**Hand-over after the visit: pin lifter for an etch chamber**

The customer builds plasma etch chambers and needs a motorized linear vacuum actuator. Three hang under each wafer chuck and raise a wafer or edge ring on loose ceramic pins. They need 1,500 a year. The tools run round the clock, and technicians work among them by feel.

**Motion**
- Stroke 18 mm, upward, at 8.3 mm/s.
- Payload 1 kg. To free a wafer that sticks, 22 N at the pin, weight included, also with the chamber vented.
- Steps of 0.05 mm or finer; backlash under 0.1 mm.
- The tool must find home and know that the pin really moved.
- Pins jam. A stall at full current must do no damage.
- If power is cut, the pin stays where it is.
- One million full strokes.

**Surroundings**
- Corrosive process gas and vacuum above, room air below, up to 50 °C.
- Helium leak under 1e-9 atm cm³/s.

**Fit**
- Chamber underside: flat sealing face, pin opening midway between two M4 holes, 32 mm apart and 10 mm deep.
- Room below that face: 155 mm long. From the axis: 26 mm each way along the line of the screws; across it 13 mm on one side and 21 mm on the other. Cables and mating plugs are extra.
- At most 250 g.
- Holds the customer's 2 mm ceramic pin, which is changed by hand.
- The cabinet supplies 24 V and 5 V and houses the drive electronics.

**Handling**
- A technician changes the unit from below with one hand tool and must not drop a screw into the machine.
- It survives 100 N from a hand on its lower end, and 50 N from a finger on any moving part within reach.

## Design

**1. What the lifter has to push**

Positions are measured from the sealing face, away from the chamber. The hardest lift is at the top of the stroke with the chamber vented. There the drive carries 22 N at the pin, 0.3 N of moving parts and the spring force of whatever seals the rod.

Under vacuum the air helps the lift but opposes the return. A jammed pin sets the highest thrust. A hand on the lower end sets the bending.

**2. Keeping air out over an 18 mm stroke**

- *Sliding seal:* each stroke would carry π × 3.94 × 18 = 223 mm² of rod surface from air into vacuum, a million times. It loses on leakage and wear.
- *Formed bellows:* if it moves a quarter of its length, it needs 72 mm. That is 41 mm more than the space used here and takes the unit to 180 mm, against 155.
- *Edge-welded bellows:* chosen. It is 12 mm outside and 5 inside, with 56 convolutions of 0.05 mm AM350 foil. It works between 31 and 13 mm, or 18/56 = 0.32 mm a convolution.

Vacuum is inside the bellows. At 0.15 N/mm and 14 mm of compression it pushes back with 2.1 N. On its 8.5 mm mean diameter, air pushes the rod up with 56.7 mm² × 0.101 MPa = 5.7 N.

**3. Motor in line**

A 22 mm motor beside the 17 mm tube would reach 8.5 + 22 = 30.5 mm from the axis, beyond the 26 mm allowed. In line, the unit ends 139 mm below the face.

**4. Screw and motor**

A Tr4 x 1 screw with a 24-step motor gives 1/24 = 0.042 mm a step. A 2 mm lead would give 0.083 mm and miss the target. No gearhead is needed.

- Needed at the top: 22 + 2.4 = 24.4 N, or 24.4 × 1/(2π × 0.44) = 8.8 mN m at an estimated 44% screw efficiency.
- Available: an estimated 10 mN m running, which gives 27 N.
- Speed: 500 rpm × 1 mm = 8.3 mm/s.
- Stall: 22 mN m gives 60 N. With the least friction expected, 63% efficiency, it gives 87 N. The thrust path is sized for 87 N; at the upper stop, under vacuum, the air adds about 3 N.

The PEEK nut screws into the rod's hollow tail, so the screw runs inside the rod and adds little length. At the rear stop six turns are engaged: 87/(6 × π × 3.5 × 0.5) = 2.6 MPa on the flanks.

**5. Thrust stays off the motor**

A matched pair of 4 x 9 x 4 bearings takes thrust both ways. A threaded retainer clamps the outer rings and a nut the inner rings, so the ground-in 10 N preload needs no setting. A helical coupling takes up misalignment between screw and motor.

**6. Guiding the rod and stopping its twist**

A fluted PTFE bushing guides the 3.94 mm rod at the chamber end. An acetal slider, 14.9 mm across, runs dry in the tube's 15 mm bore. Warmed by 30 °C it grows about 0.04 mm more than the steel, within its 0.1 mm play.

Screw torque would twist the bellows. A peg that passes through the slider into the rod therefore runs in a 3 mm slot in the tube. Its top is also the flag, which breaks one slotted sensor's beam about 1 mm before home and a second one's about 1 mm before the top. A 120-line encoder on the motor shows whether its shaft turned, but with the home sensor alone a coupling that slips in mid-stroke would show only at the next homing. The second sensor shows that the rod itself arrived.

The slider passes under the top sensor's screws. Their seat therefore stands 10.5 mm from the axis, and each head has two washers: the M3 x 10 screws hold over 3 mm and end 0.5 mm short of the bore.

The hard stops lie 0.5 mm beyond each end of the stroke: slider on flange at the top, nut on bearing housing at home.

**7. Sealing and mounting face**

One 10.82 x 1.78 FKM O-ring lies in a groove 1.35 mm deep, squeezed by 24%. The M4 screws are threaded only over their last 5 mm. That thread draws back into a 5.5 mm recess and is trapped by 2 mm of thread in the flange. A long 3 mm hex key passes the widest part of the body, the ears, with about 0.8 mm to spare.

**8. A hand on the lower end**

100 N acts 137 mm below the face. For the M4 and M2.5 screws the table takes it square to the line of the pair, where a slanting push adds up to 15%; for the motor screws it takes it along their line, which is worse.

| Place | Working | Stress |
|---|---|---|
| M4 shank, 3 mm | 13,700/9/2 = 760 N each | 108 MPa |
| Tube beside its slot | 10,350 N mm/159 mm³ | 65 MPa |
| M2.5 neck screws | 6,600/9.5/2 = 347 N each | 102 MPa |
| M1.6 motor screws | 3,950 × 15.7/(5.7² + 15.7²) = 222 N in the worse one | 175 MPa |

**9. Materials and making at 1,500 a year**

Nearly every piece is round, so bar turning with some milling suits the volume and needs no moulds or dies.

- *Flange, bellows ring, rod:* 316 stainless, for process gas and welding. Thin lips match the bellows' end rings at the welds.
- *Tube:* 304, welded to the flange, with both sensor seats milled from its bar. It is honed last so that no burr cuts the slider.
- *Bearing housing, retainer:* 303. Seat, pilot and thread are cut in one chucking to stay coaxial.
- *Neck, motor adapter:* 7075 aluminium, nickel plated. They carry heat away from the motor.
- *Slider and bushing:* turned acetal and PTFE.
- *Peg:* 420, hardened and tempered.
- *Bought:* bellows, screw, nut, bearings, coupling, motor with encoder and cap, two slotted sensors, pin clip, seals and fasteners.

**10. Wiring**

No cable crosses a moving joint. An eight-way socket in the rear cap serves motor and encoder. Each slotted sensor has its own pigtail and three-way plug, and a marker on the home sensor's cable tells the two apart. The 24 V stepper driver, at 1 A a phase, stays in the cabinet.

**11. Assembly**

1. Weld the bellows to rod and ring, and the ring into the flange, with a helium test after each stage. Weld on the tube.
2. Fit bushing, snap ring and pin clip from the chamber end.
3. Push the slider down the tube, bond the peg through the slot, then screw in and lock the nut.
4. Clamp the bearings on the screw and in their housing. Turn the greased screw into the nut.
5. Fit the neck and its two screws. The motor would cover them, so it comes later.
6. Fit coupling and adapter to the motor, screw the adapter into the neck and tighten the coupling through the window.
7. Fit both sensors with their plugs, then label, captive screws and O-ring. Test stroke, thrust, homing and leakage.

For service the motor unscrews with its adapter once the coupling is released and the thread locker broken. Flange, bellows, rod and tube are one weldment and are replaced together. That saves seals but makes a worn bellows a larger repair.

**12. Check against the brief**

| Target | Verdict |
|---|---|
| 1,500 a year | processes suit it; not costed |
| 18 mm stroke | met, with 0.5 mm to each stop |
| 8.3 mm/s; 1 kg; 22 N | calculated 24.6 N at the top before guide friction; to be tested at speed |
| 0.05 mm steps | met, 0.042 mm |
| Backlash under 0.1 mm | met when new, under 0.064 mm; wear to be tested |
| Home and movement known | met: a sensor at each end of the stroke reads the rod's own flag; between them the encoder reads only the motor's shaft, so a coupling that slips there shows at the end of the stroke |
| Stall without damage | to be tested; the nut is ordered for 90 N static against 87 N, which leaves out the turning rotor's blow at a sudden stop; that must be worked out |
| Holds without power | to be tested |
| One million strokes | to be tested; bellows life needs its maker's confirmation |
| Gas, vacuum, 50 °C | slider play holds; bushing, motor heat and corrosion to be tested |
| Helium leak | to be tested on every unit |
| 155 mm long | met, 139 mm |
| 26, 13 and 21 mm from the axis | met: 23.5, 11.5 and 19.9 mm |
| 250 g | estimate 205 g; to be weighed |
| M4 holes, 10 mm deep | met; screws reach at most 8.7 mm |
| 2 mm pin, changed by hand | held by a spring clip; grip to be tested |
| 24 V and 5 V, electronics in cabinet | met |
| One tool, no loose screws | met |
| 100 N hand | calculated 65 MPa in the tube against 205 MPa yield, and at most 175 MPa in the screws against 450 MPa if they are ordered in class 70; the preload that keeps the joints closed is still to be worked out, the tube's weld and the bought cap's joint to be tested |
| 50 N finger | met: 50 × 9 mm/2.02 mm³ = 223 MPa in the hardened peg, which yields at 500 MPa or more, and an estimated 165 MPa on its hole in the rod, against about 205 MPa |

The weakest point is holding without power. At 44% efficiency the screw locks itself, but at 63% it would not. With 1 kg at the top, motor detent and drag would then have to hold up to 12.2 N × 1/(2π) = 1.9 mN m. The motor's least detent torque must be known before release; if it and the drag fall short, the unit needs a brake. The thrust margin and the nut's static margin are also small. Too little thrust at speed would call for a stronger motor and, with it, a stronger nut. A rotor's blow that takes the present nut past 90 N would also call for a stronger nut.

design.py (build123d, millimetres) builds the pieces and their assembly, and ends with product, the parts list, where each made piece names the folder of its shop programs. Its other words: bodies: what moves as one, the first standing still; joins: how the copies of a body hold; joints: a tree, each at 0 in the pose drawn; flexible: thin and springy; stops: copies that meet at the end of a range; couples: gears, screws, belts and cables; springs: their two ends; cables: drawn only; order: each copy with the way it comes from, and how far; show: about six seconds of the product at work; stands: false if it is held, hung or bolted down; mounted: what a wall, door or bench holds; hosted: borne by the machine named in part_of; part_of: the larger machine; yearly: how many are made in a year; spec: the ratings, loads, sizes and flows of such a product; lead: screwed in along its way; drives: what moves each axis; tools: tool points with their payload. Part 1 of 2:

FILE: design.py
"""Motorized linear vacuum actuator: a stepper and lead screw lift a rod through a welded bellows.

Each coaxial piece is built along its own Z, from its chamber-side face toward the motor; its Y points to the sensor.
"""
import math

from build123d import *


# ---- Travel
STROKE = 18
OVERTRAVEL = 0.5  # from each end of the stroke to its hard stop
LEAD = 1  # 0.042 mm a full step of 15 degrees
EDGE = 0.3  # lead-in chamfers
BREAK = 0.2  # chamfers on small pieces
SLIP = 0.03  # clearance of a pilot, off the shaft

# ---- Screw sizes
M1_6, M2, M2_5, M3, M4 = 1.6, 2, 2.5, 3, 4
PITCH = {M1_6: 0.35, M2: 0.4, M2_5: 0.45, M3: 0.5, M4: 0.7}
CLEAR = {M1_6: 1.8, M2: 2.2, M2_5: 2.7, M3: 3.2, M4: 4.5}

# ---- Flange
MOUNT_SPAN = 32  # two M4 into the chamber's underside
BOSS_T, BOSS_W, BOSS_END_R, BOSS_CORNER_R, BOSS_SLOPE = 4.5, 18, 4.2, 10, 33
PLATE_T, PLATE_W, PLATE_END_R, PLATE_CORNER_R, PLATE_SLOPE = 3, 23, 7.5, 2, 28
FLANGE_T = BOSS_T + PLATE_T
COLLAR_END = 13
SPIGOT_L = 7  # pilots the tube; its end is the front stop
FLANGE_L = COLLAR_END + SPIGOT_L
FLANGE_BORE, FLANGE_WALL = 13, 2.5
WELD_RECESS_D, WELD_RECESS = 9.2, 0.3  # keeps the bead below the sealing face
ORING_ID, ORING_CORD = 10.82, 1.78  # AS568-013
GROOVE_ID, GROOVE_W, GROOVE_DEPTH = 11, 2.3, 1.35  # face groove for AS568-013: 2% stretch, 24% squeeze
CAPTIVE_RECESS = 5.5  # takes the screw's whole thread, so that it is never in flange and chamber at once

# ---- Tube
TUBE_D, TUBE_L = 17, 58
GUIDE_BORE = 15  # H8
BLOCK_D, BLOCK_L = 20, 7.5
EAR_SPAN, EAR_R, EAR_BLEND = 21, 3, 2.5
PAD_HEIGHT = 9.5  # the home sensor's seat, from the axis
TOP_PAD_HEIGHT, TOP_PAD_L = 10.5, 8  # the top sensor's seat: high enough for its screws to end short of the bore
SLOT_W, SLOT_L = 3, 25
LABEL_X, LABEL_L, LABEL_W, LABEL_T, LABEL_R, LABEL_ANGLE = 19, 37, 10, 0.08, 2, 104

# ---- Bellows ring, bushing, bellows and rod
RING_NOSE_D, RING_BORE, RING_L, RING_SHOULDER_BORE, RING_SHOULDER_T = 8, 6, 5.2, 5, 0.5
LIP_T, LIP_RELIEF_W, LIP_RELIEF_D = 0.4, 0.9, 10  # weld lips
BUSHING_L = 3.5  # a slip fit, shut in between a shoulder and the retaining ring
BUSHING_VENT_D, BUSHING_VENT_AT = 1.5, 1.55
KEEPER_OD, KEEPER_ID, KEEPER_T, KEEPER_ARC, KEEPER_GROOVE_W, KEEPER_EDGE = 6.3, 5.3, 0.3, 320, 0.5, 0.8  # open snap ring for a 6 mm bore
# The bellows moves 0.32 mm a convolution, from 17% stretched to a pitch of 0.21 (beads 0.15) at the stops.
# Its inner welds then see -130 to 450 MPa; aged AM350 yields at about 1100.
BELLOWS_OD, BELLOWS_ID, BELLOWS_L, BELLOWS_FREE = 12, 5, 31, 27
CONVOLUTIONS, FOIL, BELLOWS_END_BORE, BELLOWS_END_T = 56, 0.05, 10.4, 0.3  # it comes with a weld ring on each end, which its lengths include
ROD_D, ROD_PROUD = 4, 3.5
ROD_PLAY = 0.06  # in the bushing
TAIL_D, TAIL_L, TAIL_BORE, TAIL_BORE_DEPTH, TAIL_PLAY = 11.5, 27, 4.5, 25.7, 0.04  # its length includes the closing disc
TAIL_VENT_AT = 4  # lets the air in and out ahead of the lead screw
SOCKET_D, SOCKET_DEPTH, VENT_D = 2.5, 6, 1  # for a 2 mm lift pin in its clip
CLIP_D, CLIP_L, CLIP_T, CLIP_WAIST = 2.6, 4, 0.1, 1.9  # free sizes
CLIP_HOOP_L, CLIP_WAIST_AT, CLIP_FINGERS, CLIP_SLOT_W, CLIP_SPLIT = 1.3, 3.7, 6, 0.4, 15  # the hoop's split, in degrees, opens into one slot

# ---- Slider, nut and peg
SLIDER_L, SLIDER_AT, SLIDER_PLAY, SLIDER_WAIST_D, LAND_L = 23, 2, 0.1, 14.5, 4  # the peg carries it; both ends are free to grow
FINGER_L, FINGER_BORE, SLIT_W, SLIT_DEPTH = 5, 12, 2.5, 4.5  # the slit lands give way when warm, and pass the air
NUT_THREAD, NUT_PITCH, NUT_STUB_L, NUT_RELIEF_D, NUT_RELIEF_W = 8, 0.75, 4.5, 7, 0.8  # the nut's M8 x 0.75 mounting thread
NUT_HEAD_D, NUT_HEAD_T, NUT_FLANGE_T, NUT_AF = 11, 3, 1, 9
TAIL_TAP_DEPTH, TAIL_CORE_DEPTH = 6.7, 7.9  # three pitches for the tap's lead behind the nut
PEG_X = 53.5
PEG_PLAY, PEG_SEAT, PEG_SEAT_W = 0.1, 5.5, 6
PEG_HOLE, PEG_FOOT_L, PEG_BOND = 2.8, 3.2, 0.06
FLAG_D, FLAG_TOP, BLADE_T, BLADE_H = 4, 14.5, 2, 2.5  # it breaks a sensor's beam 1 mm before each end of the stroke

# ---- Lead screw, bearings and coupler
SCREW_D, SCREW_THREAD_L, SCREW_RUNOUT, FLANK_ANGLE = 4, 26, 2, 15  # rolled trapezoidal thread Tr4 x 1
SCREW_TIP_D, SCREW_TIP_L = 2.7, 1  # leads into the nut
FLANK_PLAY, CREST_PLAY = 0.04, 0.2  # backlash, and play on the diameters
SCREW_COLLAR_D, SCREW_COLLAR_T = 5.5, 1
JOURNAL_L, LOCK_RELIEF_D, LOCK_RELIEF_W, LOCK_THREAD_L = 7, 2.3, 0.9, 2.9
SHAFT_D, STUB_L, SHAFT_PLAY, SHAFT_FLAT, SHAFT_FLAT_L = 2, 5, 0.02, 0.2, 4
BEARING_ID, BEARING_OD, BEARING_W, INNER_RING_D = 4, 9, 4, 5.6  # bearing 684
BEARING_PLAY = 0.01  # seat G6 and journal g6: the rings slide in by hand and are clamped on their faces
LOCK_NUT_AF, LOCK_NUT_T = 5.5, 2.4
ABUTMENT_D = 7.3  # bore of the housing's lip and of the retainer: they touch the outer rings only
RETAINER_THREAD, RETAINER_PITCH, RETAINER_THREAD_L, RETAINER_L, RETAINER_NOSE_D = 10, 0.5, 3, 5, 8.9
RETAINER_SLOT_W, RETAINER_SLOT_DEPTH = 1.5, 0.8
HOUSING_D, HOUSING_LIP_T = 12, 1.5
SEAT_RELIEF_D, SEAT_RELIEF_W = 9.3, 0.5  # clears the corner of bearing 684, so that its outer ring lies flat on the lip
HOUSING_TAP_DEPTH, HOUSING_CORE_DEPTH = 4.6, 5.4  # three pitches for the tap's lead beyond the retainer's thread
HOUSING_PILOT_L, HOUSING_PLATE_T = 2.5, 1.5  # the plate is clamped flush between tube and neck
COUPLER_D, COUPLER_L, COUPLER_HUB_L, COUPLER_GAP, SET_SCREW_INSET, SET_SCREW_L = 6, 13, 4, 0.7, 2.5, 2
FLEX_SLIT, FLEX_PITCH, FLEX_TURNS, FLEX_BORE = 0.3, 0.9, 5, 2.6  # the coupler's helical beam, about 10 N/mm along the axis

# ---- Neck, motor and cap
NECK_D, NECK_L, NECK_FLANGE_T = 16, 22.5, 2
ADAPTER_DISC_T, ADAPTER_BLEND = 1.5, 1
ADAPTER_THREAD, ADAPTER_PITCH, ADAPTER_L, ADAPTER_RELIEF_D, ADAPTER_RELIEF_W = 14, 0.5, 8, 13.2, 0.9
ADAPTER_PILOT_D, ADAPTER_PILOT_L, ADAPTER_FLOOR, ADAPTER_SLOT_W = 14.3, 1.5, 3, 4
ADAPTER_SHOULDER = ADAPTER_DISC_T + ADAPTER_BLEND
NECK_BORE, NECK_TAP_DEPTH = ADAPTER_THREAD - ADAPTER_PITCH, 7
WINDOW_W, WINDOW_L, WINDOW_R, WINDOW_START = 7.5, 9, 1.5, 2.5
SILL_L, SILL_HEIGHT = 8, 6.3  # a flat on each side of the window
MOTOR_D, MOTOR_CAN_D, MOTOR_CAN_L, MOTOR_RIM_L = 22, 21.4, 20, 1.5
CAN_SEAMS, SEAM_W = (6.5, 12.5), 0.2
MOTOR_L, BELL_D = 27.5, 20
PILOT_D, PILOT_L, MOTOR_PCD, MOTOR_TAP_DEPTH = 7, 1.5, 10, 4  # the front face as ordered
FRONT_SHAFT_L, REAR_SHAFT_L, MAGNET_D, MAGNET_L = 9, 4.2, 9, 15
CAP_L, CAP_EDGE = 21.5, 0.8
CAP_FLOOR, CAP_PLAY, CAP_LEDGE_D = 2, 0.06, 18

# ---- Encoder, which comes fitted to the motor with its cap and socket
BOARD_T = 1.2
CODE_DISC_D, CODE_DISC_T, CODE_HUB_D, CODE_HUB_L, CODE_DISC_GAP, REAR_SHAFT_D = 10, 0.3, 3.6, 2.8, 0.6, 1.5
HEADER_L, HEADER_W, HEADER_H, HEADER_PITCH, HEADER_TAIL, HEADER_PIN = 9.9, 5, 6.5, 2, 1.8, 0.5  # JST PHD, 2 x 4, tails cropped
HEADER_WALL, HEADER_DEPTH, HEADER_KEY, HEADER_SUNK = 0.5, 5, 4, 0.5
READ_HEAD, READ_RADIUS = (3.4, 4, 1.6), 3.8
PIN_HOLE, LEAD_HOLE, LEAD_D, LEAD_PITCH, LEAD_ROW = 0.8, 0.9, 0.8, 2, 7
PORT_L, PORT_W, PORT_R = 11.5, 6.5, 1.5
LEAD_COLUMNS = [(k - 1.5) * LEAD_PITCH for k in range(4)]

# ---- Sensor, harness and mounting screws
SENSOR_X, SENSOR_L, SENSOR_W, SENSOR_T = 52.5, 16, 13.4, 6  # PM-U25
SENSOR_GAP, SENSOR_THROAT, SENSOR_HOLE_SPAN, SENSOR_HOLE_AT = 6, 6.5, 8, 13.5
TOP_SENSOR_X = 2 * PEG_X - STROKE - SENSOR_X  # the top sensor faces the home sensor
TOP_SCREW_X = TOP_SENSOR_X - SENSOR_HOLE_AT
SENSOR_LEAD_IN, LAMP_AT, LAMP_D, LAMP_DEPTH = 0.6, (8.2, -2), 1.2, 0.5
BEAM_AT, BEAM_WINDOW, SIDE_PIT_AT = 2, (0.8, SENSOR_GAP + 0.6, 1.8), 7.6
POTTING_D, POTTING_L = 2.8, 2
SENSOR_WASHER_D, SENSOR_WASHER_T = 6, 0.5
CABLE_D, WIRE_D = 2.7, 1.1
MARKER_START, MARKER_HEADING, MARKER_DROP = (80.6, -21.1, 21), -111, 20
MARKER_L, MARKER_D, MARKER_FLAP, SLEEVE_L, SLEEVE_D = 23.5, 2.9, 2.2, 6, 3.1
SLEEVE_AT = MARKER_L + 0.5
PLUG_AT, PLUG_HEADING, PLUG_RISE, PLUG_LEAN = (74.2, -56), -46, 8, 50
PLUG_L, PLUG_NECK_L, PLUG_NECK_W, PLUG_NECK_T, PLUG_W, PLUG_T, PLUG_PITCH = 18.5, 9, 8.5, 5.5, 12, 6.5, 2.5
PLUG_R, PLUG_CATCH_SPAN = 0.5, 9.4
PLUG_RECESSES = [(1, PLUG_NECK_T / 2, (4, 2.6, 1.4)), (11, PLUG_T / 2, (3, 6, 0.8))]  # from the wire end, from the middle plane, size
PLUG_RIB_AT, PLUG_RIB_PITCH, PLUG_RIB, PLUG_CATCH_AT, PLUG_CATCH = 6.5, 1.1, (0.5, 7.5, 1), 10, (4, 1.4, 1.6)
PLUG_FLOOR_AT, PLUG_MOUTH, PLUG_CAVITY, PLUG_CONTACT = 11, (8.4, 4.5), (6, 1.9, 2.4), (5, 0.64, 0.64)
CAPTIVE_L, CAPTIVE_THREAD_L, CAPTIVE_SHANK_D, CAPTIVE_HEAD_H = 17, 5, 3, 3
LOCK_WASHER_D, LOCK_WASHER_T, LOCK_WASHER_H = 7, 0.8, 1.5
EAR_WASHER_D, EAR_WASHER_T = 4.8, 0.6

# ---- Stations along the axis, from the sealing face
AXIS_Z = PLATE_W / 2
RING_X = WELD_RECESS
BELLOWS_X = RING_X + RING_L
DISC_X = BELLOWS_X + BELLOWS_L
SLIDER_X = DISC_X + SLIDER_AT
TAIL_END_X = DISC_X + TAIL_L
NUT_X = TAIL_END_X - NUT_STUB_L
HOUSING_X = TAIL_END_X + NUT_HEAD_T + OVERTRAVEL
BEARING_X = HOUSING_X + HOUSING_LIP_T
REAR_BEARING_X = BEARING_X + BEARING_W
RETAINER_X = REAR_BEARING_X + BEARING_W
SCREW_X = BEARING_X - SCREW_COLLAR_T - SCREW_RUNOUT - SCREW_THREAD_L
STUB_X = BEARING_X + JOURNAL_L + LOCK_RELIEF_W + LOCK_THREAD_L
COUPLER_X = STUB_X + COUPLER_GAP
TUBE_END_X = COLLAR_END + TUBE_L
NECK_X = TUBE_END_X + HOUSING_PLATE_T
MOTOR_X = NECK_X + NECK_L + ADAPTER_SHOULDER
CAP_X = MOTOR_X + MOTOR_CAN_L
ENCODER_X = MOTOR_X + MOTOR_L
END_X = CAP_X + CAP_L
BOARD_X = END_X - HEADER_SUNK - HEADER_H - BOARD_T
ROD_L = ROD_PROUD + TAIL_END_X
SCREW_L = STUB_X + STUB_L - SCREW_X
HOUSING_L = RETAINER_X + RETAINER_L - HOUSING_X

UP = (Align.CENTER, Align.CENTER, Align.MIN)
DOWN = (Align.CENTER, Align.CENTER, Align.MAX)


def half_section(*corners):
    """A sketch to revolve about Z, through (diameter, z) corners."""
    with BuildSketch(Plane.XZ) as section:
        with BuildLine():
            Polyline(*[(d / 2, z) for d, z in corners], close=True)
        make_face()
    return section.sketch


def stepped(start, *steps):
    """The half section of a stepped shaft or bore from z = start; each step is (diameter, z at its end)."""
    corners = [(0, start)]
    for d, z in steps:
        corners += [(d, corners[-1][1]), (d, z)]
    return half_section(*corners, (0, corners[-1][1]))


def drill_point(d):
    return d / 2 / math.tan(math.radians(59))


def drilled(d, mouth, floor):
    """The half section of a blind hole that ends in the drill's point."""
    return half_section((0, mouth), (d, mouth), (d, floor), (0, floor + math.copysign(drill_point(d), floor - mouth)))


def helical_cut(pitch, inner_d, inner_w, outer_d, outer_w):
    """One right-handed turn of a groove, centred on z = 0 where it starts at +X."""
    with BuildPart() as turn:
        with BuildLine() as path:
            Helix(pitch, pitch, outer_d / 2)
        sweep(half_section((inner_d, -inner_w / 2), (outer_d, -outer_w / 2), (outer_d, outer_w / 2), (inner_d, inner_w / 2)), path.line, is_frenet=True)
    return turn.part


def tooth_width(d):
    """Of the lead screw's thread, at that diameter."""
    return LEAD / 2 - (d - (SCREW_D - LEAD / 2)) * math.tan(math.radians(FLANK_ANGLE))


def rims(part, *places):
    """The circular edges about Z at each (diameter, z)."""
    circles = part.edges().filter_by(GeomType.CIRCLE)
    return [e for e in circles for d, z in places if abs(2 * e.radius - d) < 1e-4 and (e.arc_center - Vector(0, 0, z)).length < 1e-4]


def pair(span):
    return [(span / 2, 0), (-span / 2, 0)]


def topside(height, z):
    """A plane that faces the sensor's side, with its x along the axis."""
    return Plane(origin=(0, height, z), x_dir=(0, 0, 1), z_dir=(0, 1, 0))


def lozenge_corners(width, end_r, slope):
    """Where a lozenge's flank meets its long side, and where it touches the round end."""
    a = math.radians(slope)
    touch = (MOUNT_SPAN / 2 + end_r * math.sin(a), end_r * math.cos(a))
    return (touch[0] - (width / 2 - touch[1]) / math.tan(a), width / 2), touch


def lozenge(width, end_r, corner_r, slope):
    """The outline of a flange layer: two long sides, four flanks, and an end round each screw."""
    (cx, cy), (tx, ty) = lozenge_corners(width, end_r, slope)
    with BuildSketch() as outline:
        with BuildLine():
            for s in (1, -1):
                Polyline((tx, s * ty), (cx, s * cy), (-cx, s * cy), (-tx, s * ty))
                ThreePointArc((s * tx, ty), (s * (MOUNT_SPAN / 2 + end_r), 0), (s * tx, -ty))
        make_face()
        fillet(outline.vertices().filter_by(lambda v: abs(v.Y) > cy - 1e-4), corner_r)
    return outline.sketch


def lobed():
    """The outline that tube, bearing housing and neck share: a ring that blends into two ears and the sensor's pad."""
    r, ear = BLOCK_D / 2, Vector(EAR_SPAN / 2, 0)
    reach = r + EAR_BLEND  # from the axis to a blend's centre
    ear_angle = math.degrees(math.acos((reach**2 + ear.X**2 - (EAR_R + EAR_BLEND) ** 2) / (2 * reach * ear.X)))
    pad_angle = math.degrees(math.acos((SENSOR_W / 2 + EAR_BLEND) / reach))
    below, above, pad = (Vector(1, 0).rotate(Axis.Z, angle) for angle in (-ear_angle, ear_angle, pad_angle))
    ear_start, ear_end = (ear + (ray * reach - ear).normalized() * EAR_R for ray in (below, above))
    pad_foot = (SENSOR_W / 2, pad.Y * reach)
    with BuildSketch() as outline:
        with BuildLine():
            RadiusArc((0, -r), below * r, -r)
            RadiusArc(below * r, ear_start, EAR_BLEND)
            ThreePointArc(ear_start, ear + Vector(EAR_R, 0), ear_end)
            RadiusArc(ear_end, above * r, EAR_BLEND)
            RadiusArc(above * r, pad * r, -r)
            RadiusArc(pad * r, pad_foot, EAR_BLEND)
            Polyline(pad_foot, (SENSOR_W / 2, PAD_HEIGHT), (0, PAD_HEIGHT))
            mirror(about=Plane.YZ)
        make_face()
    return outline.sketch


# ---------------------------------------------------------------- made pieces

def make_flange():
    spigot_d = GUIDE_BORE - SLIP
    with BuildPart() as flange:
        extrude(lozenge(BOSS_W, BOSS_END_R, BOSS_CORNER_R, BOSS_SLOPE), BOSS_T, dir=(0, 0, 1))
        extrude(Pos(0, 0, BOSS_T) * lozenge(PLATE_W, PLATE_END_R, PLATE_CORNER_R, PLATE_SLOPE), PLATE_T, dir=(0, 0, 1))
        revolve(stepped(FLANGE_T, (TUBE_D, COLLAR_END), (spigot_d, FLANGE_L)))
        revolve(stepped(0, (WELD_RECESS_D, WELD_RECESS), (RING_NOSE_D, FLANGE_WALL), (FLANGE_BORE, FLANGE_L)), mode=Mode.SUBTRACT)
        chamfer(rims(flange, (TUBE_D, COLLAR_END), (spigot_d, FLANGE_L), (RING_NOSE_D, FLANGE_WALL)), EDGE)
        chamfer(rims(flange, (FLANGE_BORE, FLANGE_L)), BREAK)
        with BuildSketch():
            Circle(GROOVE_ID / 2 + GROOVE_W)
            Circle(GROOVE_ID / 2, mode=Mode.SUBTRACT)
        extrude(amount=GROOVE_DEPTH, mode=Mode.SUBTRACT)
        with Locations(*pair(MOUNT_SPAN)):
            Hole(M4 / 2)
            Cylinder(CLEAR[M4] / 2, CAPTIVE_RECESS, align=UP, mode=Mode.SUBTRACT)
    return flange.part


def make_tube():
    block_z = TUBE_L - BLOCK_L
    with BuildPart() as tube:
        Cylinder(TUBE_D / 2, block_z, align=UP)
        extrude(Pos(0, 0, block_z) * lobed(), BLOCK_L, dir=(0, 0, 1))
        with Locations((0, TOP_PAD_HEIGHT / 2, TOP_SCREW_X - COLLAR_END)):
            Box(SENSOR_W, TOP_PAD_HEIGHT, TOP_PAD_L)
        Hole(GUIDE_BORE / 2)
        chamfer(rims(tube, (TUBE_D, 0), (GUIDE_BORE, 0), (GUIDE_BORE, TUBE_L)), EDGE)
        with BuildSketch(topside(0, PEG_X - STROKE / 2 - COLLAR_END)):
            SlotOverall(SLOT_L, SLOT_W)
        extrude(amount=TUBE_D, mode=Mode.SUBTRACT)
        for height, x in ((PAD_HEIGHT, SENSOR_X + SENSOR_HOLE_AT), (TOP_PAD_HEIGHT, TOP_SCREW_X)):
            with Locations(topside(height, x - COLLAR_END)):
                with GridLocations(0, SENSOR_HOLE_SPAN, 1, 2):
                    Hole(M3 / 2, height - PAD_HEIGHT / 2)
        with Locations(*pair(EAR_SPAN)):
            Hole(M2_5 / 2)
    return tube.part


def make_bellows_ring():
    nose_d, shoulder = RING_NOSE_D - SLIP, FLANGE_WALL - WELD_RECESS
    with BuildPart() as ring:
        revolve(stepped(0, (nose_d, shoulder), (BELLOWS_OD, RING_L - LIP_T - LIP_RELIEF_W), (LIP_RELIEF_D, RING_L - LIP_T), (BELLOWS_OD, RING_L)))
        revolve(stepped(0, (RING_BORE, KEEPER_EDGE), (KEEPER_OD, KEEPER_EDGE + KEEPER_GROOVE_W), (RING_BORE, RING_L - RING_SHOULDER_T), (RING_SHOULDER_BORE, RING_L)),
                mode=Mode.SUBTRACT)
        chamfer(rims(ring, (nose_d, 0), (RING_BORE, 0)), BREAK)
    return ring.part


def make_bushing():
    outside = RING_BORE - SLIP
    with BuildPart() as bushing:
        Cylinder(outside / 2, BUSHING_L, align=UP)
        Hole(ROD_D / 2)
        chamfer(rims(bushing, (outside, BUSHING_L), (ROD_D, BUSHING_L)), BREAK)
        with PolarLocations(BUSHING_VENT_AT, 3, 90):
            Hole(BUSHING_VENT_D / 2)  # three flutes vent the bellows to the chamber
    return bushing.part


def make_rod():
    guide_d, tail_d, disc_z = ROD_D - ROD_PLAY, TAIL_D - TAIL_PLAY, ROD_PROUD + DISC_X
    with BuildPart() as rod:
        revolve(stepped(0, (guide_d, disc_z), (BELLOWS_OD, disc_z + LIP_T), (LIP_RELIEF_D, disc_z + LIP_T + LIP_RELIEF_W), (tail_d, ROD_L)))
        revolve(drilled(SOCKET_D, 0, SOCKET_DEPTH), mode=Mode.SUBTRACT)
        revolve(stepped(ROD_L, (NUT_THREAD, ROD_L - TAIL_TAP_DEPTH), (NUT_THREAD - NUT_PITCH, ROD_L - TAIL_CORE_DEPTH), (TAIL_BORE, ROD_L - TAIL_BORE_DEPTH)),
                mode=Mode.SUBTRACT)
        chamfer(rims(rod, (guide_d, 0), (SOCKET_D, 0)), BREAK)
        chamfer(rims(rod, (tail_d, ROD_L), (NUT_THREAD, ROD_L)), EDGE)
        with Locations(topside(PEG_SEAT, ROD_PROUD + PEG_X)):
            Box(PEG_SEAT_W, TAIL_D, TAIL_D, align=UP, mode=Mode.SUBTRACT)
            CounterSinkHole(PEG_HOLE / 2, PEG_HOLE / 2 + BREAK, PEG_SEAT, 90)
        with Locations(*[topside(TAIL_D / 2, z) for z in (SOCKET_DEPTH - VENT_D, disc_z + TAIL_VENT_AT)]):
            Hole(VENT_D / 2, TAIL_D / 2)
    return rod.part


def make_slider():
    land_d, taper = GUIDE_BORE - SLIDER_PLAY, (FINGER_BORE - TAIL_D) / 2
    with BuildPart() as slider:
        revolve(stepped(0, (land_d, LAND_L), (SLIDER_WAIST_D, SLIDER_L - LAND_L), (land_d, SLIDER_L)))
        mouth = [(0, 0), (FINGER_BORE, 0), (FINGER_BORE, FINGER_L), (TAIL_D, FINGER_L + taper)]
        revolve(half_section(*mouth, *[(d, SLIDER_L - z) for d, z in mouth[::-1]]), mode=Mode.SUBTRACT)
        chamfer(rims(slider, (land_d, 0), (land_d, SLIDER_L)), EDGE)
        with Locations((0, 0, 0), (0, 0, SLIDER_L)):
            with PolarLocations(0, 2, 0, 180):
                Box(TUBE_D, SLIT_W, 2 * SLIT_DEPTH, mode=Mode.SUBTRACT)
        with Locations(topside(GUIDE_BORE / 2, PEG_X - SLIDER_X)):
            Hole(FLAG_D / 2, GUIDE_BORE / 2)
    return slider.part


def make_flag_peg():
    """Its plain foot stands in the rod. Two flats run in the tube's slot: they key the rod, and keep the blade lengthwise."""
    top, foot_d = FLAG_TOP - PEG_SEAT, PEG_HOLE - PEG_BOND
    with BuildPart() as peg:
        revolve(stepped(-PEG_FOOT_L, (foot_d, 0), (FLAG_D - PEG_PLAY, top)))
        chamfer(rims(peg, (foot_d, -PEG_FOOT_L)), EDGE)
        for across, height in ((SLOT_W - PEG_PLAY, top), (BLADE_T, BLADE_H)):
            with BuildSketch(Plane.XY.offset(top)):
                with GridLocations(0, across + FLAG_D, 1, 2):
                    Rectangle(2 * FLAG_D, FLAG_D)
            extrude(amount=-height, mode=Mode.SUBTRACT)
    return peg.part


def make_bearing_housing():
    plate_z, front_d, rear_d = TUBE_END_X - HOUSING_X, GUIDE_BORE - SLIP, NECK_BORE - SLIP
    front_z, rear_z, core_z = plate_z - HOUSING_PILOT_L, plate_z + HOUSING_PLATE_T + HOUSING_PILOT_L, HOUSING_L - HOUSING_CORE_DEPTH
    seat_d = BEARING_OD + BEARING_PLAY
    with BuildPart() as housing:
        revolve(stepped(0, (HOUSING_D, front_z), (front_d, plate_z), (rear_d, rear_z), (HOUSING_D, HOUSING_L)))
        extrude(Pos(0, 0, plate_z) * lobed(), HOUSING_PLATE_T, dir=(0, 0, 1))
        revolve(stepped(0, (ABUTMENT_D, HOUSING_LIP_T), (SEAT_RELIEF_D, HOUSING_LIP_T + SEAT_RELIEF_W), (seat_d, core_z),
                        (RETAINER_THREAD - RETAINER_PITCH, HOUSING_L - HOUSING_TAP_DEPTH), (RETAINER_THREAD, HOUSING_L)), mode=Mode.SUBTRACT)
        chamfer(rims(housing, (front_d, front_z), (rear_d, rear_z), (RETAINER_THREAD, HOUSING_L)), EDGE)
        chamfer(rims(housing, (HOUSING_D, 0), (HOUSING_D, HOUSING_L), (seat_d, core_z)), BREAK)
        with Locations(*pair(EAR_SPAN)):
            Hole(CLEAR[M2_5] / 2)
    return housing.part


def make_retainer():
    """Tightened to 0.5 N m, it clamps both outer rings face to face against the housing's lip; none of that force passes the balls."""
    nose_l = RETAINER_L - RETAINER_THREAD_L
    with BuildPart() as retainer:
        revolve(stepped(0, (RETAINER_NOSE_D, nose_l), (RETAINER_THREAD, RETAINER_L)))
        Hole(ABUTMENT_D / 2)
        chamfer(rims(retainer, (RETAINER_THREAD, nose_l)), EDGE)
        with Locations((0, 0, RETAINER_L)):
            Box(2 * RETAINER_THREAD, RETAINER_SLOT_W, RETAINER_SLOT_DEPTH, align=DOWN, mode=Mode.SUBTRACT)
    return retainer.part


def make_neck():
    window_z, pilot_z = WINDOW_START + WINDOW_L / 2, NECK_L - ADAPTER_PILOT_L - EDGE
    with BuildPart() as neck:
        extrude(lobed(), NECK_FLANGE_T, dir=(0, 0, 1))
        revolve(stepped(NECK_FLANGE_T, (NECK_D, NECK_L)))
        revolve(stepped(0, (NECK_BORE, NECK_L - NECK_TAP_DEPTH), (ADAPTER_THREAD, pilot_z), (ADAPTER_PILOT_D, NECK_L)), mode=Mode.SUBTRACT)
        chamfer(rims(neck, (NECK_BORE, 0), (ADAPTER_PILOT_D, NECK_L)), EDGE)
        with BuildSketch(topside(0, window_z)):
            RectangleRounded(WINDOW_L, WINDOW_W, WINDOW_R)  # reaches the coupler's set screw
        extrude(amount=NECK_D, mode=Mode.SUBTRACT)
        with Locations(topside(SILL_HEIGHT, window_z)):
            Box(SILL_L, NECK_D, NECK_D, align=UP, mode=Mode.SUBTRACT)
        with Locations(*pair(EAR_SPAN)):
            Hole(CLEAR[M2_5] / 2)
    return neck.part


def make_motor_adapter():
    """It carries the motor and goes in last, so that a straight driver reaches the neck's screws. Gripped on its disc, it is tightened to 1.5 N m."""
    disc_z, shoulder_z, pilot_d = ADAPTER_L - ADAPTER_DISC_T, ADAPTER_L - ADAPTER_SHOULDER, ADAPTER_PILOT_D - SLIP
    pilot_z = shoulder_z - ADAPTER_PILOT_L
    with BuildPart() as adapter:
        revolve(stepped(0, (NECK_D, disc_z), (MOTOR_D, ADAPTER_L)))
        fillet(rims(adapter, (NECK_D, disc_z)), ADAPTER_BLEND)
        split(bisect_by=Plane.XY.offset(shoulder_z))
        revolve(stepped(0, (ADAPTER_THREAD, pilot_z - ADAPTER_RELIEF_W), (ADAPTER_RELIEF_D, pilot_z), (pilot_d, shoulder_z)))
        Hole(PILOT_D / 2)
        chamfer(rims(adapter, (ADAPTER_THREAD, 0), (PILOT_D, ADAPTER_L), (MOTOR_D, ADAPTER_L)), EDGE)
        with Locations(Plane.XY.offset(ADAPTER_L - ADAPTER_FLOOR)):
            Box(NECK_D, ADAPTER_SLOT_W, ADAPTER_L, align=DOWN, mode=Mode.SUBTRACT)  # room for the motor screws' heads
            with Locations(*pair(MOTOR_PCD)):
                Hole(CLEAR[M1_6] / 2)
    return adapter.part


# ---------------------------------------------------------------- bought pieces

def make_bellows():
    """Conical diaphragms, welded in turn at their inner and outer edges; their ripples are left out."""
    length = BELLOWS_L - 2 * BELLOWS_END_T
    step = (length - FOIL) / (2 * CONVOLUTIONS)
    with BuildPart() as bellows:
        bead, inner, outer = 6 * FOIL, [], []
        for k in range(2 * CONVOLUTIONS + 1):
            z = FOIL / 2 + k * step
            low, high = z - FOIL / 2, z + FOIL / 2
            if k % 2:
                inner += [(BELLOWS_ID, low), (BELLOWS_ID, high)]
                outer += [(BELLOWS_ID + bead, z)]
            else:
                outer += [(BELLOWS_OD, low), (BELLOWS_OD, high)]
                inner += [(BELLOWS_OD - bead, {0: 0, 2 * CONVOLUTIONS: length}.get(k, z))]
        revolve(half_section(*outer, *inner[::-1]))
    return bellows.part


def make_lead_screw():
    """Its maker turns the ends: collar, journal, lock thread and a stub with a flat."""
    journal_z, stub_z, stub_d, journal_d = BEARING_X - SCREW_X, STUB_X - SCREW_X, SHAFT_D - SHAFT_PLAY, BEARING_ID - BEARING_PLAY
    lead_in, root_d, beyond_d = (SCREW_D - SCREW_TIP_D) / 2, SCREW_D - LEAD - CREST_PLAY, SCREW_D + CREST_PLAY
    with BuildPart() as screw:
        revolve(stepped(0, (SCREW_TIP_D, SCREW_TIP_L + lead_in), (SCREW_D, SCREW_THREAD_L), (SCREW_TIP_D, journal_z - SCREW_COLLAR_T), (SCREW_COLLAR_D, journal_z),
                        (journal_d, journal_z + JOURNAL_L), (LOCK_RELIEF_D, stub_z - LOCK_THREAD_L), (M3, stub_z), (stub_d, SCREW_L)))
        with Locations((0, 0, SCREW_TIP_L)):
            Cone(SCREW_TIP_D / 2, SCREW_D / 2, lead_in, align=UP)
        chamfer(rims(screw, (journal_d, journal_z + JOURNAL_L), (M3, stub_z), (stub_d, SCREW_L)), EDGE)
        with Locations(topside(SHAFT_D / 2 - SHAFT_FLAT, SCREW_L)):
            Box(2 * SHAFT_FLAT_L, SHAFT_D, SHAFT_D, align=UP, mode=Mode.SUBTRACT)
        groove = helical_cut(LEAD, root_d, LEAD - tooth_width(root_d), beyond_d, LEAD - tooth_width(beyond_d))
        with Locations(*[(0, 0, k * LEAD) for k in range(round(SCREW_THREAD_L / LEAD) + 1)]):
            add(groove, mode=Mode.SUBTRACT)
    return screw.part


def make_lead_nut():
    """A thread-mount nut: it screws into the rod's tail up to its flange, by a socket on the hexagon."""
    length, bore, root_d = NUT_STUB_L + NUT_HEAD_T, SCREW_D - LEAD, SCREW_D + CREST_PLAY
    within_d = bore - CREST_PLAY
    with BuildPart() as nut:
        revolve(stepped(0, (NUT_THREAD, NUT_STUB_L - NUT_RELIEF_W), (NUT_RELIEF_D, NUT_STUB_L), (NUT_HEAD_D, NUT_STUB_L + NUT_FLANGE_T)))
        with BuildSketch(Plane.XY.offset(length)):
            RegularPolygon(NUT_AF / 2, 6, major_radius=False)
        extrude(amount=NUT_FLANGE_T - NUT_HEAD_T)
        Hole(bore / 2)
        chamfer(rims(nut, (NUT_THREAD, 0), (bore, length)), EDGE)
        groove = helical_cut(LEAD, within_d, tooth_width(within_d) + FLANK_PLAY, root_d, tooth_width(root_d) + FLANK_PLAY)
        with Locations(*[(0, 0, k * LEAD) for k in range(-1, math.ceil(length / LEAD))]):
            add(groove, mode=Mode.SUBTRACT)
    return nut.part


def make_coupler():
    with BuildPart() as coupler:
        Cylinder(COUPLER_D / 2, COUPLER_L, align=UP)
        revolve(stepped(0, (SHAFT_D, COUPLER_HUB_L), (FLEX_BORE, COUPLER_L - COUPLER_HUB_L), (SHAFT_D, COUPLER_L)), mode=Mode.SUBTRACT)
        chamfer(rims(coupler, *[(d, z) for d in (COUPLER_D, SHAFT_D) for z in (0, COUPLER_L)]), EDGE)
        with Locations(*[topside(COUPLER_D / 2, z) for z in (SET_SCREW_INSET, COUPLER_L - SET_SCREW_INSET)]):
            Hole(M1_6 / 2, COUPLER_D / 2)
        slit = helical_cut(FLEX_PITCH, SHAFT_D, FLEX_SLIT, COUPLER_D + EDGE, FLEX_SLIT)
        with Locations(*[(0, 0, COUPLER_L / 2 + (k - FLEX_TURNS / 2) * FLEX_PITCH) for k in range(FLEX_TURNS)]):
            add(slit, mode=Mode.SUBTRACT)
    return coupler.part


def make_retaining_ring():
    with BuildPart() as ring:
        revolve(half_section((KEEPER_ID, 0), (KEEPER_OD, 0), (KEEPER_OD, KEEPER_T), (KEEPER_ID, KEEPER_T)), revolution_arc=KEEPER_ARC)
    return ring.part


def make_pin_clip():
    """A split spring sleeve: its hoop springs out against the rod's socket, and its fingers, flared at their tips, grip the lift pin."""
    with BuildPart() as clip:
        wall = [(CLIP_D, 0), (CLIP_D, CLIP_HOOP_L), (CLIP_WAIST + 2 * CLIP_T, CLIP_WAIST_AT), (CLIP_WAIST + 4 * CLIP_T, CLIP_L)]
        revolve(half_section(*wall, *[(d - 2 * CLIP_T, z) for d, z in wall[::-1]]), revolution_arc=360 - CLIP_SPLIT)
        with Locations((0, 0, CLIP_HOOP_L)):
            with PolarLocations(CLIP_D / 2, CLIP_FINGERS, -CLIP_SPLIT / 2):
                Box(CLIP_D / 2, CLIP_SLOT_W, CLIP_L, align=UP, mode=Mode.SUBTRACT)
    return clip.part


def make_motor_stator():
    magnet_z = (MOTOR_L - MAGNET_L) / 2
    with BuildPart() as stator:
        revolve(stepped(-PILOT_L, (PILOT_D - SLIP, 0), (MOTOR_CAN_D, MOTOR_CAN_L - MOTOR_RIM_L), (MOTOR_D, MOTOR_CAN_L), (BELL_D - CAP_PLAY, MOTOR_L)))
        revolve(stepped(-PILOT_L, (SHAFT_D + SLIP, magnet_z - SLIP), (MAGNET_D + 2 * BREAK, magnet_z + MAGNET_L + SLIP), (SHAFT_D + SLIP, MOTOR_L)), mode=Mode.SUBTRACT)
        chamfer(rims(stator, (PILOT_D - SLIP, -PILOT_L), (BELL_D - CAP_PLAY, MOTOR_L)), EDGE)
        chamfer(rims(stator, (MOTOR_D, MOTOR_CAN_L - MOTOR_RIM_L)), BREAK)
        with Locations(*pair(MOTOR_PCD)):
            Cylinder(M1_6 / 2, MOTOR_TAP_DEPTH, align=UP, mode=Mode.SUBTRACT)
        for z in CAN_SEAMS:
            revolve(half_section((MOTOR_CAN_D - SEAM_W, z), (MOTOR_CAN_D + SEAM_W, z - SEAM_W), (MOTOR_CAN_D + SEAM_W, z + SEAM_W)), mode=Mode.SUBTRACT)
    return stator.part


def make_motor_rotor():
    magnet_z, shaft_d = (MOTOR_L - MAGNET_L) / 2, SHAFT_D - SHAFT_PLAY
    with BuildPart() as rotor:
        revolve(stepped(-FRONT_SHAFT_L, (shaft_d, magnet_z), (MAGNET_D, magnet_z + MAGNET_L), (shaft_d, MOTOR_L + CODE_DISC_GAP), (REAR_SHAFT_D, MOTOR_L + REAR_SHAFT_L)))
        chamfer(rims(rotor, (shaft_d, -FRONT_SHAFT_L), (REAR_SHAFT_D, MOTOR_L + REAR_SHAFT_L)), EDGE)
        with Locations(topside(SHAFT_D / 2 - SHAFT_FLAT, -FRONT_SHAFT_L)):
            Box(2 * SHAFT_FLAT_L, SHAFT_D, SHAFT_D, align=UP, mode=Mode.SUBTRACT)
    return rotor.part


def make_rear_cap():
    """The encoder's housing."""
    with BuildPart() as cap:
        Cylinder(MOTOR_D / 2, CAP_L, align=UP)
        revolve(stepped(0, (BELL_D, BOARD_X + BOARD_T - CAP_X), (CAP_LEDGE_D, CAP_L - CAP_FLOOR)), mode=Mode.SUBTRACT)
        fillet(rims(cap, (MOTOR_D, CAP_L)), CAP_EDGE)
        chamfer(rims(cap, (BELL_D, 0)), EDGE)
        with BuildSketch(Plane.XY.offset(CAP_L)):
            RectangleRounded(PORT_W, PORT_L, PORT_R)
        extrude(amount=-CAP_FLOOR, mode=Mode.SUBTRACT)
    return cap.part


def make_encoder_board():
    """It carries the read head on one side and the socket on the other; the windings' leads end in it."""
    with BuildPart() as board:
        Cylinder((BELL_D - SLIP) / 2, BOARD_T, align=UP)
        with GridLocations(HEADER_PITCH, HEADER_PITCH, 2, 4):
            Hole(PIN_HOLE / 2)
        with Locations(*[(x, LEAD_ROW) for x in LEAD_COLUMNS]):
            Hole(LEAD_HOLE / 2)
        with Locations((READ_RADIUS, 0)):
            Box(*READ_HEAD, align=DOWN)
    return board.part


def make_code_disc():
    with BuildPart() as disc:
        revolve(stepped(0, (CODE_HUB_D, CODE_HUB_L - CODE_DISC_T), (CODE_DISC_D, CODE_HUB_L)))
        Hole(REAR_SHAFT_D / 2)
    return disc.part


def make_header():
    with BuildPart() as header:
        Box(HEADER_W, HEADER_L, HEADER_H, align=UP)
        with Locations((0, 0, HEADER_H)):
            Box(HEADER_W - 2 * HEADER_WALL, HEADER_L - 2 * HEADER_WALL, HEADER_DEPTH, align=DOWN, mode=Mode.SUBTRACT)
        with Locations((HEADER_W / 2, 0, HEADER_H)):
            Box(4 * HEADER_WALL, HEADER_KEY, HEADER_KEY, align=DOWN, mode=Mode.SUBTRACT)  # keyway
        with Locations((0, 0, -HEADER_TAIL)):
            with GridLocations(HEADER_PITCH, HEADER_PITCH, 2, 4):
                Box(HEADER_PIN, HEADER_PIN, HEADER_TAIL + HEADER_H - 2 * HEADER_WALL, align=UP)
    return header.part


def make_sensor():
    """A U-shaped photoelectric sensor; its origin lies between the tips, on the underside."""
    with BuildPart() as sensor:
        with BuildSketch() as outline:
            Rectangle(SENSOR_L, SENSOR_W, align=(Align.MIN, Align.CENTER))
            Rectangle(SENSOR_THROAT, SENSOR_GAP, align=(Align.MIN, Align.CENTER), mode=Mode.SUBTRACT)
            chamfer(outline.vertices().filter_by(lambda v: v.X < 1e-4 and abs(v.Y) < SENSOR_GAP), SENSOR_LEAD_IN)
        extrude(amount=SENSOR_T)
        with Locations((SENSOR_HOLE_AT, 0)):
            with GridLocations(0, SENSOR_HOLE_SPAN, 1, 2):
                Hole(CLEAR[M3] / 2)
        with Locations((*LAMP_AT, SENSOR_T)):
            Hole(LAMP_D / 2, LAMP_DEPTH)  # the indicator's window
        with Locations((BEAM_AT, 0, SENSOR_T / 2)):
            Box(*BEAM_WINDOW, mode=Mode.SUBTRACT)  # the beam's window in each arm
        with Locations(Plane(origin=(SIDE_PIT_AT, -SENSOR_W / 2, SENSOR_T / 2), z_dir=(0, -1, 0))):
            Hole(LAMP_D / 2, LAMP_DEPTH)  # the moulding's gate pit
        with Locations(Plane(origin=(SENSOR_L, 0, SENSOR_T / 2), z_dir=(1, 0, 0))):
            Hole(POTTING_D / 2, POTTING_L)  # the cable is potted in here
    return sensor.part


def make_plug():
    """A three-way wire-to-wire housing along its X: wire cavities, a ribbed neck, a shroud with two panel catches."""
    along = (Align.MIN, Align.CENTER, Align.CENTER)
    with BuildPart() as plug:
        Box(PLUG_NECK_L, PLUG_NECK_W, PLUG_NECK_T, align=along)
        with Locations((PLUG_NECK_L, 0, 0)):
            Box(PLUG_L - PLUG_NECK_L, PLUG_W, PLUG_T, align=along)
        fillet(plug.edges().filter_by(Axis.X), PLUG_R)
        with Locations((PLUG_FLOOR_AT, 0, 0)):
            Box(PLUG_L, *PLUG_MOUTH, align=along, mode=Mode.SUBTRACT)
            with GridLocations(0, PLUG_PITCH, 1, 3):
                Box(*PLUG_CONTACT, align=along)
        with GridLocations(0, PLUG_PITCH, 1, 3):
            Box(*PLUG_CAVITY, align=along, mode=Mode.SUBTRACT)
        for x, z, size in PLUG_RECESSES:
            with Locations((x, 0, z)):
                Box(*size, align=along, mode=Mode.SUBTRACT)
        with Locations((PLUG_RIB_AT, 0, PLUG_NECK_T / 2)):
            with GridLocations(PLUG_RIB_PITCH, 0, 3, 1):
                Box(*PLUG_RIB, align=along)
        with Locations((PLUG_CATCH_AT, 0, PLUG_T / 2)):
            with GridLocations(0, PLUG_CATCH_SPAN, 1, 2):
                Box(*PLUG_CATCH, align=along)
    return plug.part


def make_ring(outside, bore, height):
    """A washer, a shrink sleeve or a bearing's inner ring."""
    with BuildPart() as ring:
        Cylinder(outside / 2, height, align=UP)
        Hole(bore / 2)
    return ring.part


def make_outer_ring():
    """A bearing's outer ring with its balls and shields."""
    with BuildPart() as ring:
        Cylinder(BEARING_OD / 2, BEARING_W, align=UP)
        revolve(stepped(0, (BEARING_OD - 1.6, EDGE), (INNER_RING_D + 0.06, BEARING_W - EDGE), (BEARING_OD - 1.6, BEARING_W)), mode=Mode.SUBTRACT)
    return ring.part


def make_marker():
    """A blank tag, wrapped round the cable and stuck to itself."""
    with BuildPart() as marker:
        with BuildSketch():
            Circle(MARKER_D / 2)
            with Locations((0, MARKER_D / 2)):
                Rectangle(MARKER_FLAP, 2 * LABEL_T, align=(Align.MIN, Align.MAX))
            Circle(CABLE_D / 2, mode=Mode.SUBTRACT)
        extrude(amount=MARKER_L)
    return marker.part


def make_label():
    with BuildPart() as label:
        Cylinder(TUBE_D / 2 + LABEL_T, LABEL_L, align=UP)
        Hole(TUBE_D / 2)
        with BuildSketch(topside(0, LABEL_L / 2)):
            RectangleRounded(LABEL_L, LABEL_W, LABEL_R)
        extrude(amount=TUBE_D, mode=Mode.INTERSECT)
    return label.part


def make_oring():
    with BuildPart() as oring:
        Torus((ORING_ID + ORING_CORD) / 2, ORING_CORD / 2)
    return oring.part


def make_lock_washer():
    """A split spring washer, relaxed."""
    bore, rise, turn = M4 + 0.1, LOCK_WASHER_H - LOCK_WASHER_T, 0.95
    with BuildPart() as washer:
        with BuildLine() as path:
            Helix(rise / turn, rise, (bore + LOCK_WASHER_D) / 4)
        sweep(half_section((bore, 0), (LOCK_WASHER_D, 0), (LOCK_WASHER_D, LOCK_WASHER_T), (bore, LOCK_WASHER_T)), path.line, is_frenet=True)
    return washer.part


def make_lock_nut():
    """ISO 4032 M3. It is tightened to only 0.3 N m, which spares the lead screw's thread relief."""
    corner, bevel = LOCK_NUT_AF / math.cos(math.radians(30)) + 0.1, 0.34
    with BuildPart() as nut:
        with BuildSketch():
            RegularPolygon(LOCK_NUT_AF / 2, 6, major_radius=False)
        extrude(amount=LOCK_NUT_T)
        revolve(half_section((M3, 0), (LOCK_NUT_AF - 0.1, 0), (corner, bevel), (corner, LOCK_NUT_T - bevel), (LOCK_NUT_AF - 0.1, LOCK_NUT_T), (M3, LOCK_NUT_T)),
                mode=Mode.INTERSECT)
    return nut.part


def make_cap_screw(d, length, relieved=False):
    """ISO 4762; relieved: the shank is turned down behind the thread, so that it stays captive."""
    head_d, key = {M1_6: (3, 1.5), M2_5: (4.5, 2), M4: (7, 3)}[d]
    shank = [(d, CAPTIVE_THREAD_L - length), (CAPTIVE_SHANK_D, 0)] if relieved else [(d, 0)]
    head_h = CAPTIVE_HEAD_H if relieved else d
    with BuildPart() as screw:
        revolve(stepped(-length, *shank, (head_d, head_h)))
        chamfer(rims(screw, (d, -length), (d, CAPTIVE_THREAD_L - length if relieved else -length), (head_d, head_h)), d / 10)
        with BuildSketch(Plane.XY.offset(head_h)):
            RegularPolygon(key / 2, 6, major_radius=False)
        extrude(amount=-0.55 * head_h, mode=Mode.SUBTRACT)
    return screw.part


def make_pan_screw(length):
    """ISO 7045 M3."""
    head_d, head_h = 5.6, 2.4
    with BuildPart() as screw:
        revolve(stepped(-length, (M3, 0), (head_d, head_h)))
        fillet(rims(screw, (head_d, head_h)), 1.3)
        chamfer(rims(screw, (M3, -length)), 0.36)
        with Locations((0, 0, head_h)):
            with PolarLocations(0, 2, 30, 180):
                Box(2.8, 0.7, 1.4, align=DOWN, mode=Mode.SUBTRACT)
    return screw.part


def make_set_screw(length):
    """ISO 4026 M1.6."""
    with BuildPart() as screw:
        Cylinder(M1_6 / 2, length, align=DOWN)
        chamfer(rims(screw, (M1_6, -length)), BREAK)
        with BuildSketch():
            RegularPolygon(0.7 / 2, 6, major_radius=False)
        extrude(amount=-0.7, mode=Mode.SUBTRACT)
    return screw.part


# ---------------------------------------------------------------- places

def at(x, y=0, z=0):
    """A point given from the sealing face and the axis."""
    return [x, y, AXIS_Z + z]


def axial(x, y=0):
    """The place of a piece whose Z runs toward the motor."""
    return Plane(origin=at(x, y), x_dir=(0, 1, 0), z_dir=(1, 0, 0)).location

SENSOR_SCREW_X = SENSOR_X + SENSOR_HOLE_AT
SIDES = (0.5, -0.5)
MARKER_PLACE = Location(MARKER_START) * Rot(Z=MARKER_HEADING + 90) * Rot(X=90 + MARKER_DROP)
PLUG_TURN = Rot(Z=PLUG_HEADING) * Rot(Y=-PLUG_RISE) * Rot(X=PLUG_LEAN)
PLUG_PLACE = Location((*PLUG_AT, -(PLUG_TURN * make_plug()).bounding_box().min.Z)) * PLUG_TURN
# Home sensor first, then top sensor, which has two washers under each screw's head:
SENSOR_PLACES = [Location(at(SENSOR_X, 0, PAD_HEIGHT)), Location(at(TOP_SENSOR_X, 0, TOP_PAD_HEIGHT)) * Rot(Z=180)]
WASHERS_AT = [(SENSOR_SCREW_X, PAD_HEIGHT + SENSOR_T), (TOP_SCREW_X, TOP_PAD_HEIGHT + SENSOR_T), (TOP_SCREW_X, TOP_PAD_HEIGHT + SENSOR_T + SENSOR_WASHER_T)]
TOP_TAIL = Location((84.5, -15.4, 0)) * Rot(Z=168)  # lays the top sensor's cable and plug on the other side
MARKER_PLACES = [MARKER_PLACE, TOP_TAIL * MARKER_PLACE]  # each cable's straight end; only the home sensor's carries a marker
PLUG_PLACES = [PLUG_PLACE, TOP_TAIL * PLUG_PLACE]

if __name__ == "__main__":
    inner_ring, outer_ring = make_ring(INNER_RING_D, BEARING_ID, BEARING_W), make_outer_ring()
    captive_screw, lock_washer = make_cap_screw(M4, CAPTIVE_L, relieved=True), make_lock_washer()
    neck_screw, neck_washer = make_cap_screw(M2_5, 8), make_ring(EAR_WASHER_D, CLEAR[M2_5], EAR_WASHER_T)
    sensor_screw, sensor_washer = make_pan_screw(10), make_ring(SENSOR_WASHER_D, CLEAR[M3], SENSOR_WASHER_T)
    motor_screw, set_screw = make_cap_screw(M1_6, 6), make_set_screw(SET_SCREW_L)
    sensor, marker, sleeve, plug = make_sensor(), make_marker(), make_ring(SLEEVE_D, CABLE_D, SLEEVE_L), make_plug()
    bellows_end = make_ring(BELLOWS_OD, BELLOWS_END_BORE, BELLOWS_END_T)
    assembly = Compound(children=[
        axial(0) * make_flange(),  # Flange-1
        axial(COLLAR_END) * make_tube(),  # Tube-1
        axial(RING_X) * make_bellows_ring(),  # Bellows ring-1
        axial(BELLOWS_X - RING_SHOULDER_T - BUSHING_L) * make_bushing(),  # Rod bushing-1
        axial(RING_X + KEEPER_EDGE) * make_retaining_ring(),  # Retaining ring-1
        axial(BELLOWS_X + BELLOWS_END_T) * make_bellows(),  # Bellows-1
        *[axial(x) * bellows_end for x in (BELLOWS_X, DISC_X - BELLOWS_END_T)],  # Bellows end
        axial(-ROD_PROUD) * make_rod(),  # Rod-1
        axial(EDGE - ROD_PROUD) * make_pin_clip(),  # Pin clip-1
        axial(SLIDER_X) * make_slider(),  # Slider-1
        axial(NUT_X) * make_lead_nut(),  # Lead nut-1
        Location(at(PEG_X, 0, PEG_SEAT)) * make_flag_peg(),  # Flag peg-1
        axial(SCREW_X) * make_lead_screw(),  # Lead screw-1
        axial(HOUSING_X) * make_bearing_housing(),  # Bearing housing-1
        axial(RETAINER_X) * make_retainer(),  # Retainer-1
        *[axial(x) * inner_ring for x in (BEARING_X, REAR_BEARING_X)],  # Bearing inner ring
        *[axial(x) * outer_ring for x in (BEARING_X, REAR_BEARING_X)],  # Bearing outer ring
        axial(RETAINER_X) * make_lock_nut(),  # Lock nut-1
        axial(COUPLER_X) * make_coupler(),  # Coupler-1
        *[Location(at(COUPLER_X + z, 0, SHAFT_D / 2 - SHAFT_FLAT + SET_SCREW_L)) * set_screw for z in (SET_SCREW_INSET, COUPLER_L - SET_SCREW_INSET)],  # Set screw
        axial(NECK_X) * make_neck(),  # Neck-1
        *[axial(NECK_X + NECK_FLANGE_T, s * EAR_SPAN) * neck_washer for s in SIDES],  # Neck washer
        *[axial(NECK_X + NECK_FLANGE_T + EAR_WASHER_T, s * EAR_SPAN) * neck_screw for s in SIDES],  # Neck screw
        axial(MOTOR_X - ADAPTER_L) * make_motor_adapter(),  # Motor adapter-1
        axial(MOTOR_X) * make_motor_stator(),  # Motor stator-1
        axial(MOTOR_X) * make_motor_rotor(),  # Motor rotor-1
        *[axial(MOTOR_X - ADAPTER_FLOOR, s * MOTOR_PCD) * Rot(X=180) * motor_screw for s in SIDES],  # Motor screw
        axial(BOARD_X) * make_encoder_board(),  # Encoder board-1
        axial(ENCODER_X + CODE_DISC_GAP) * make_code_disc(),  # Encoder disc-1
        axial(BOARD_X + BOARD_T) * make_header(),  # Motor socket-1
        axial(CAP_X) * make_rear_cap(),  # Rear cap-1
        *[place * sensor for place in SENSOR_PLACES],  # Slotted sensor
        *[Location(at(x, s * SENSOR_HOLE_SPAN, z)) * sensor_washer for x, z in WASHERS_AT for s in SIDES],  # Sensor washer
        *[Location(at(x, s * SENSOR_HOLE_SPAN, z + SENSOR_WASHER_T)) * sensor_screw for x, z in WASHERS_AT[::2] for s in SIDES],  # Sensor screw
        MARKER_PLACE * marker,  # Cable marker-1
        MARKER_PLACE * Location((0, 0, SLEEVE_AT)) * sleeve,  # Shrink sleeve-1
        *[place * plug for place in PLUG_PLACES],  # Sensor plug
        axial(LABEL_X) * Rot(Z=LABEL_ANGLE) * make_label(),  # Label-1
        axial(GROOVE_DEPTH - ORING_CORD / 2) * make_oring(),  # O-ring-1
        *[axial(FLANGE_T, s * MOUNT_SPAN) * Rot(Z=120) * lock_washer for s in SIDES],  # Lock washer
        *[axial(FLANGE_T + LOCK_WASHER_H, s * MOUNT_SPAN) * captive_screw for s in SIDES],  # Captive screw
    ])


def thread(male, d, pitch, start, end, x=0):
    return {"male": male, "d": d, "pitch": pitch, "from": [x, 0, start], "to": [x, 0, end]}


def made(folder, material, finish, **more):
    return {"folder": folder, "material": material, "finish": finish, **more}


def way(place, point, heading):
    """A cable's point and direction, given in a placed piece's own coordinates."""
    start = (place * Location(point)).position
    return ["frame", list(start), list((place * Location(Vector(point) + Vector(heading))).position - start)]


def put(copies, side=None, travel=0):
    return {"put": copies, **({"from": side, "travel": travel} if side else {})}


FRONT, REAR, ABOVE = [-1, 0, 0], [1, 0, 0], [0, 0, 1]
STEEL = "stainless steel"
MOTOR = ("two-phase stepper motor AM2224, 22 mm, 24 steps, 0.9 ohm 1 A, 22 mNm, ball bearings, with fitted and housed optical encoder, 120 lines, 5 V 20 mA, "
         f"and eight-way socket; special front: pilot {PILOT_D}, two M1.6 holes {MOTOR_PCD} apart, shaft {SHAFT_D} x {FRONT_SHAFT_L} with a flat")
BELLOWS = (f"edge-welded bellows with 316L end rings, aged AM350, {BELLOWS_OD} x {BELLOWS_ID}, {CONVOLUTIONS} nested convolutions of {FOIL} foil, "
           f"free length {BELLOWS_FREE}, 0.15 N/mm")
BEARING = "ball bearing 684ZZ, 4 x 9 x 4, stainless, of a back-to-back matched pair with 10 N preload"

product = {
    "name": "Motorized linear vacuum actuator",
    "yearly": 1500,
    "pieces": {
        "Flange": made("flange", "stainless steel 316", STEEL),
        "Tube": made("tube", "stainless steel 304", STEEL),
        "Bellows ring": made("bellows_ring", "stainless steel 316", STEEL),
        "Rod bushing": made("rod_bushing", "PTFE", "white plastic"),  # it runs dry in the vacuum, at about 0.1 MPa
        "Rod": made("rod", "stainless steel 316", STEEL, threads=[thread(False, NUT_THREAD, NUT_PITCH, ROD_L, ROD_L - TAIL_TAP_DEPTH)]),
        "Slider": made("slider", "acetal (POM)", "black plastic"),
        "Flag peg": made("flag_peg", "stainless steel 420", STEEL),
        "Bearing housing": made("bearing_housing", "stainless steel 303", STEEL, threads=[thread(False, RETAINER_THREAD, RETAINER_PITCH, HOUSING_L, HOUSING_L - HOUSING_TAP_DEPTH)]),
        "Retainer": made("retainer", "stainless steel 303", STEEL, threads=[thread(True, RETAINER_THREAD, RETAINER_PITCH, RETAINER_L - RETAINER_THREAD_L, RETAINER_L)]),
        "Neck": made("neck", "aluminium 7075-T6", "nickel", threads=[  # strong at the window, and it draws off the motor's heat
            thread(False, ADAPTER_THREAD, ADAPTER_PITCH, NECK_L - ADAPTER_PILOT_L - EDGE, NECK_L - NECK_TAP_DEPTH)]),
        "Motor adapter": made("motor_adapter", "aluminium 7075-T6", "nickel", threads=[
            thread(True, ADAPTER_THREAD, ADAPTER_PITCH, 0, ADAPTER_L - ADAPTER_SHOULDER - ADAPTER_PILOT_L - ADAPTER_RELIEF_W)]),
        "Bellows": {"bought": BELLOWS, "material": "stainless steel AM350", "finish": STEEL, "grams": 4.1, "flexible": True},
        "Bellows end": {"bought": BELLOWS, "material": "stainless steel 316", "finish": STEEL},
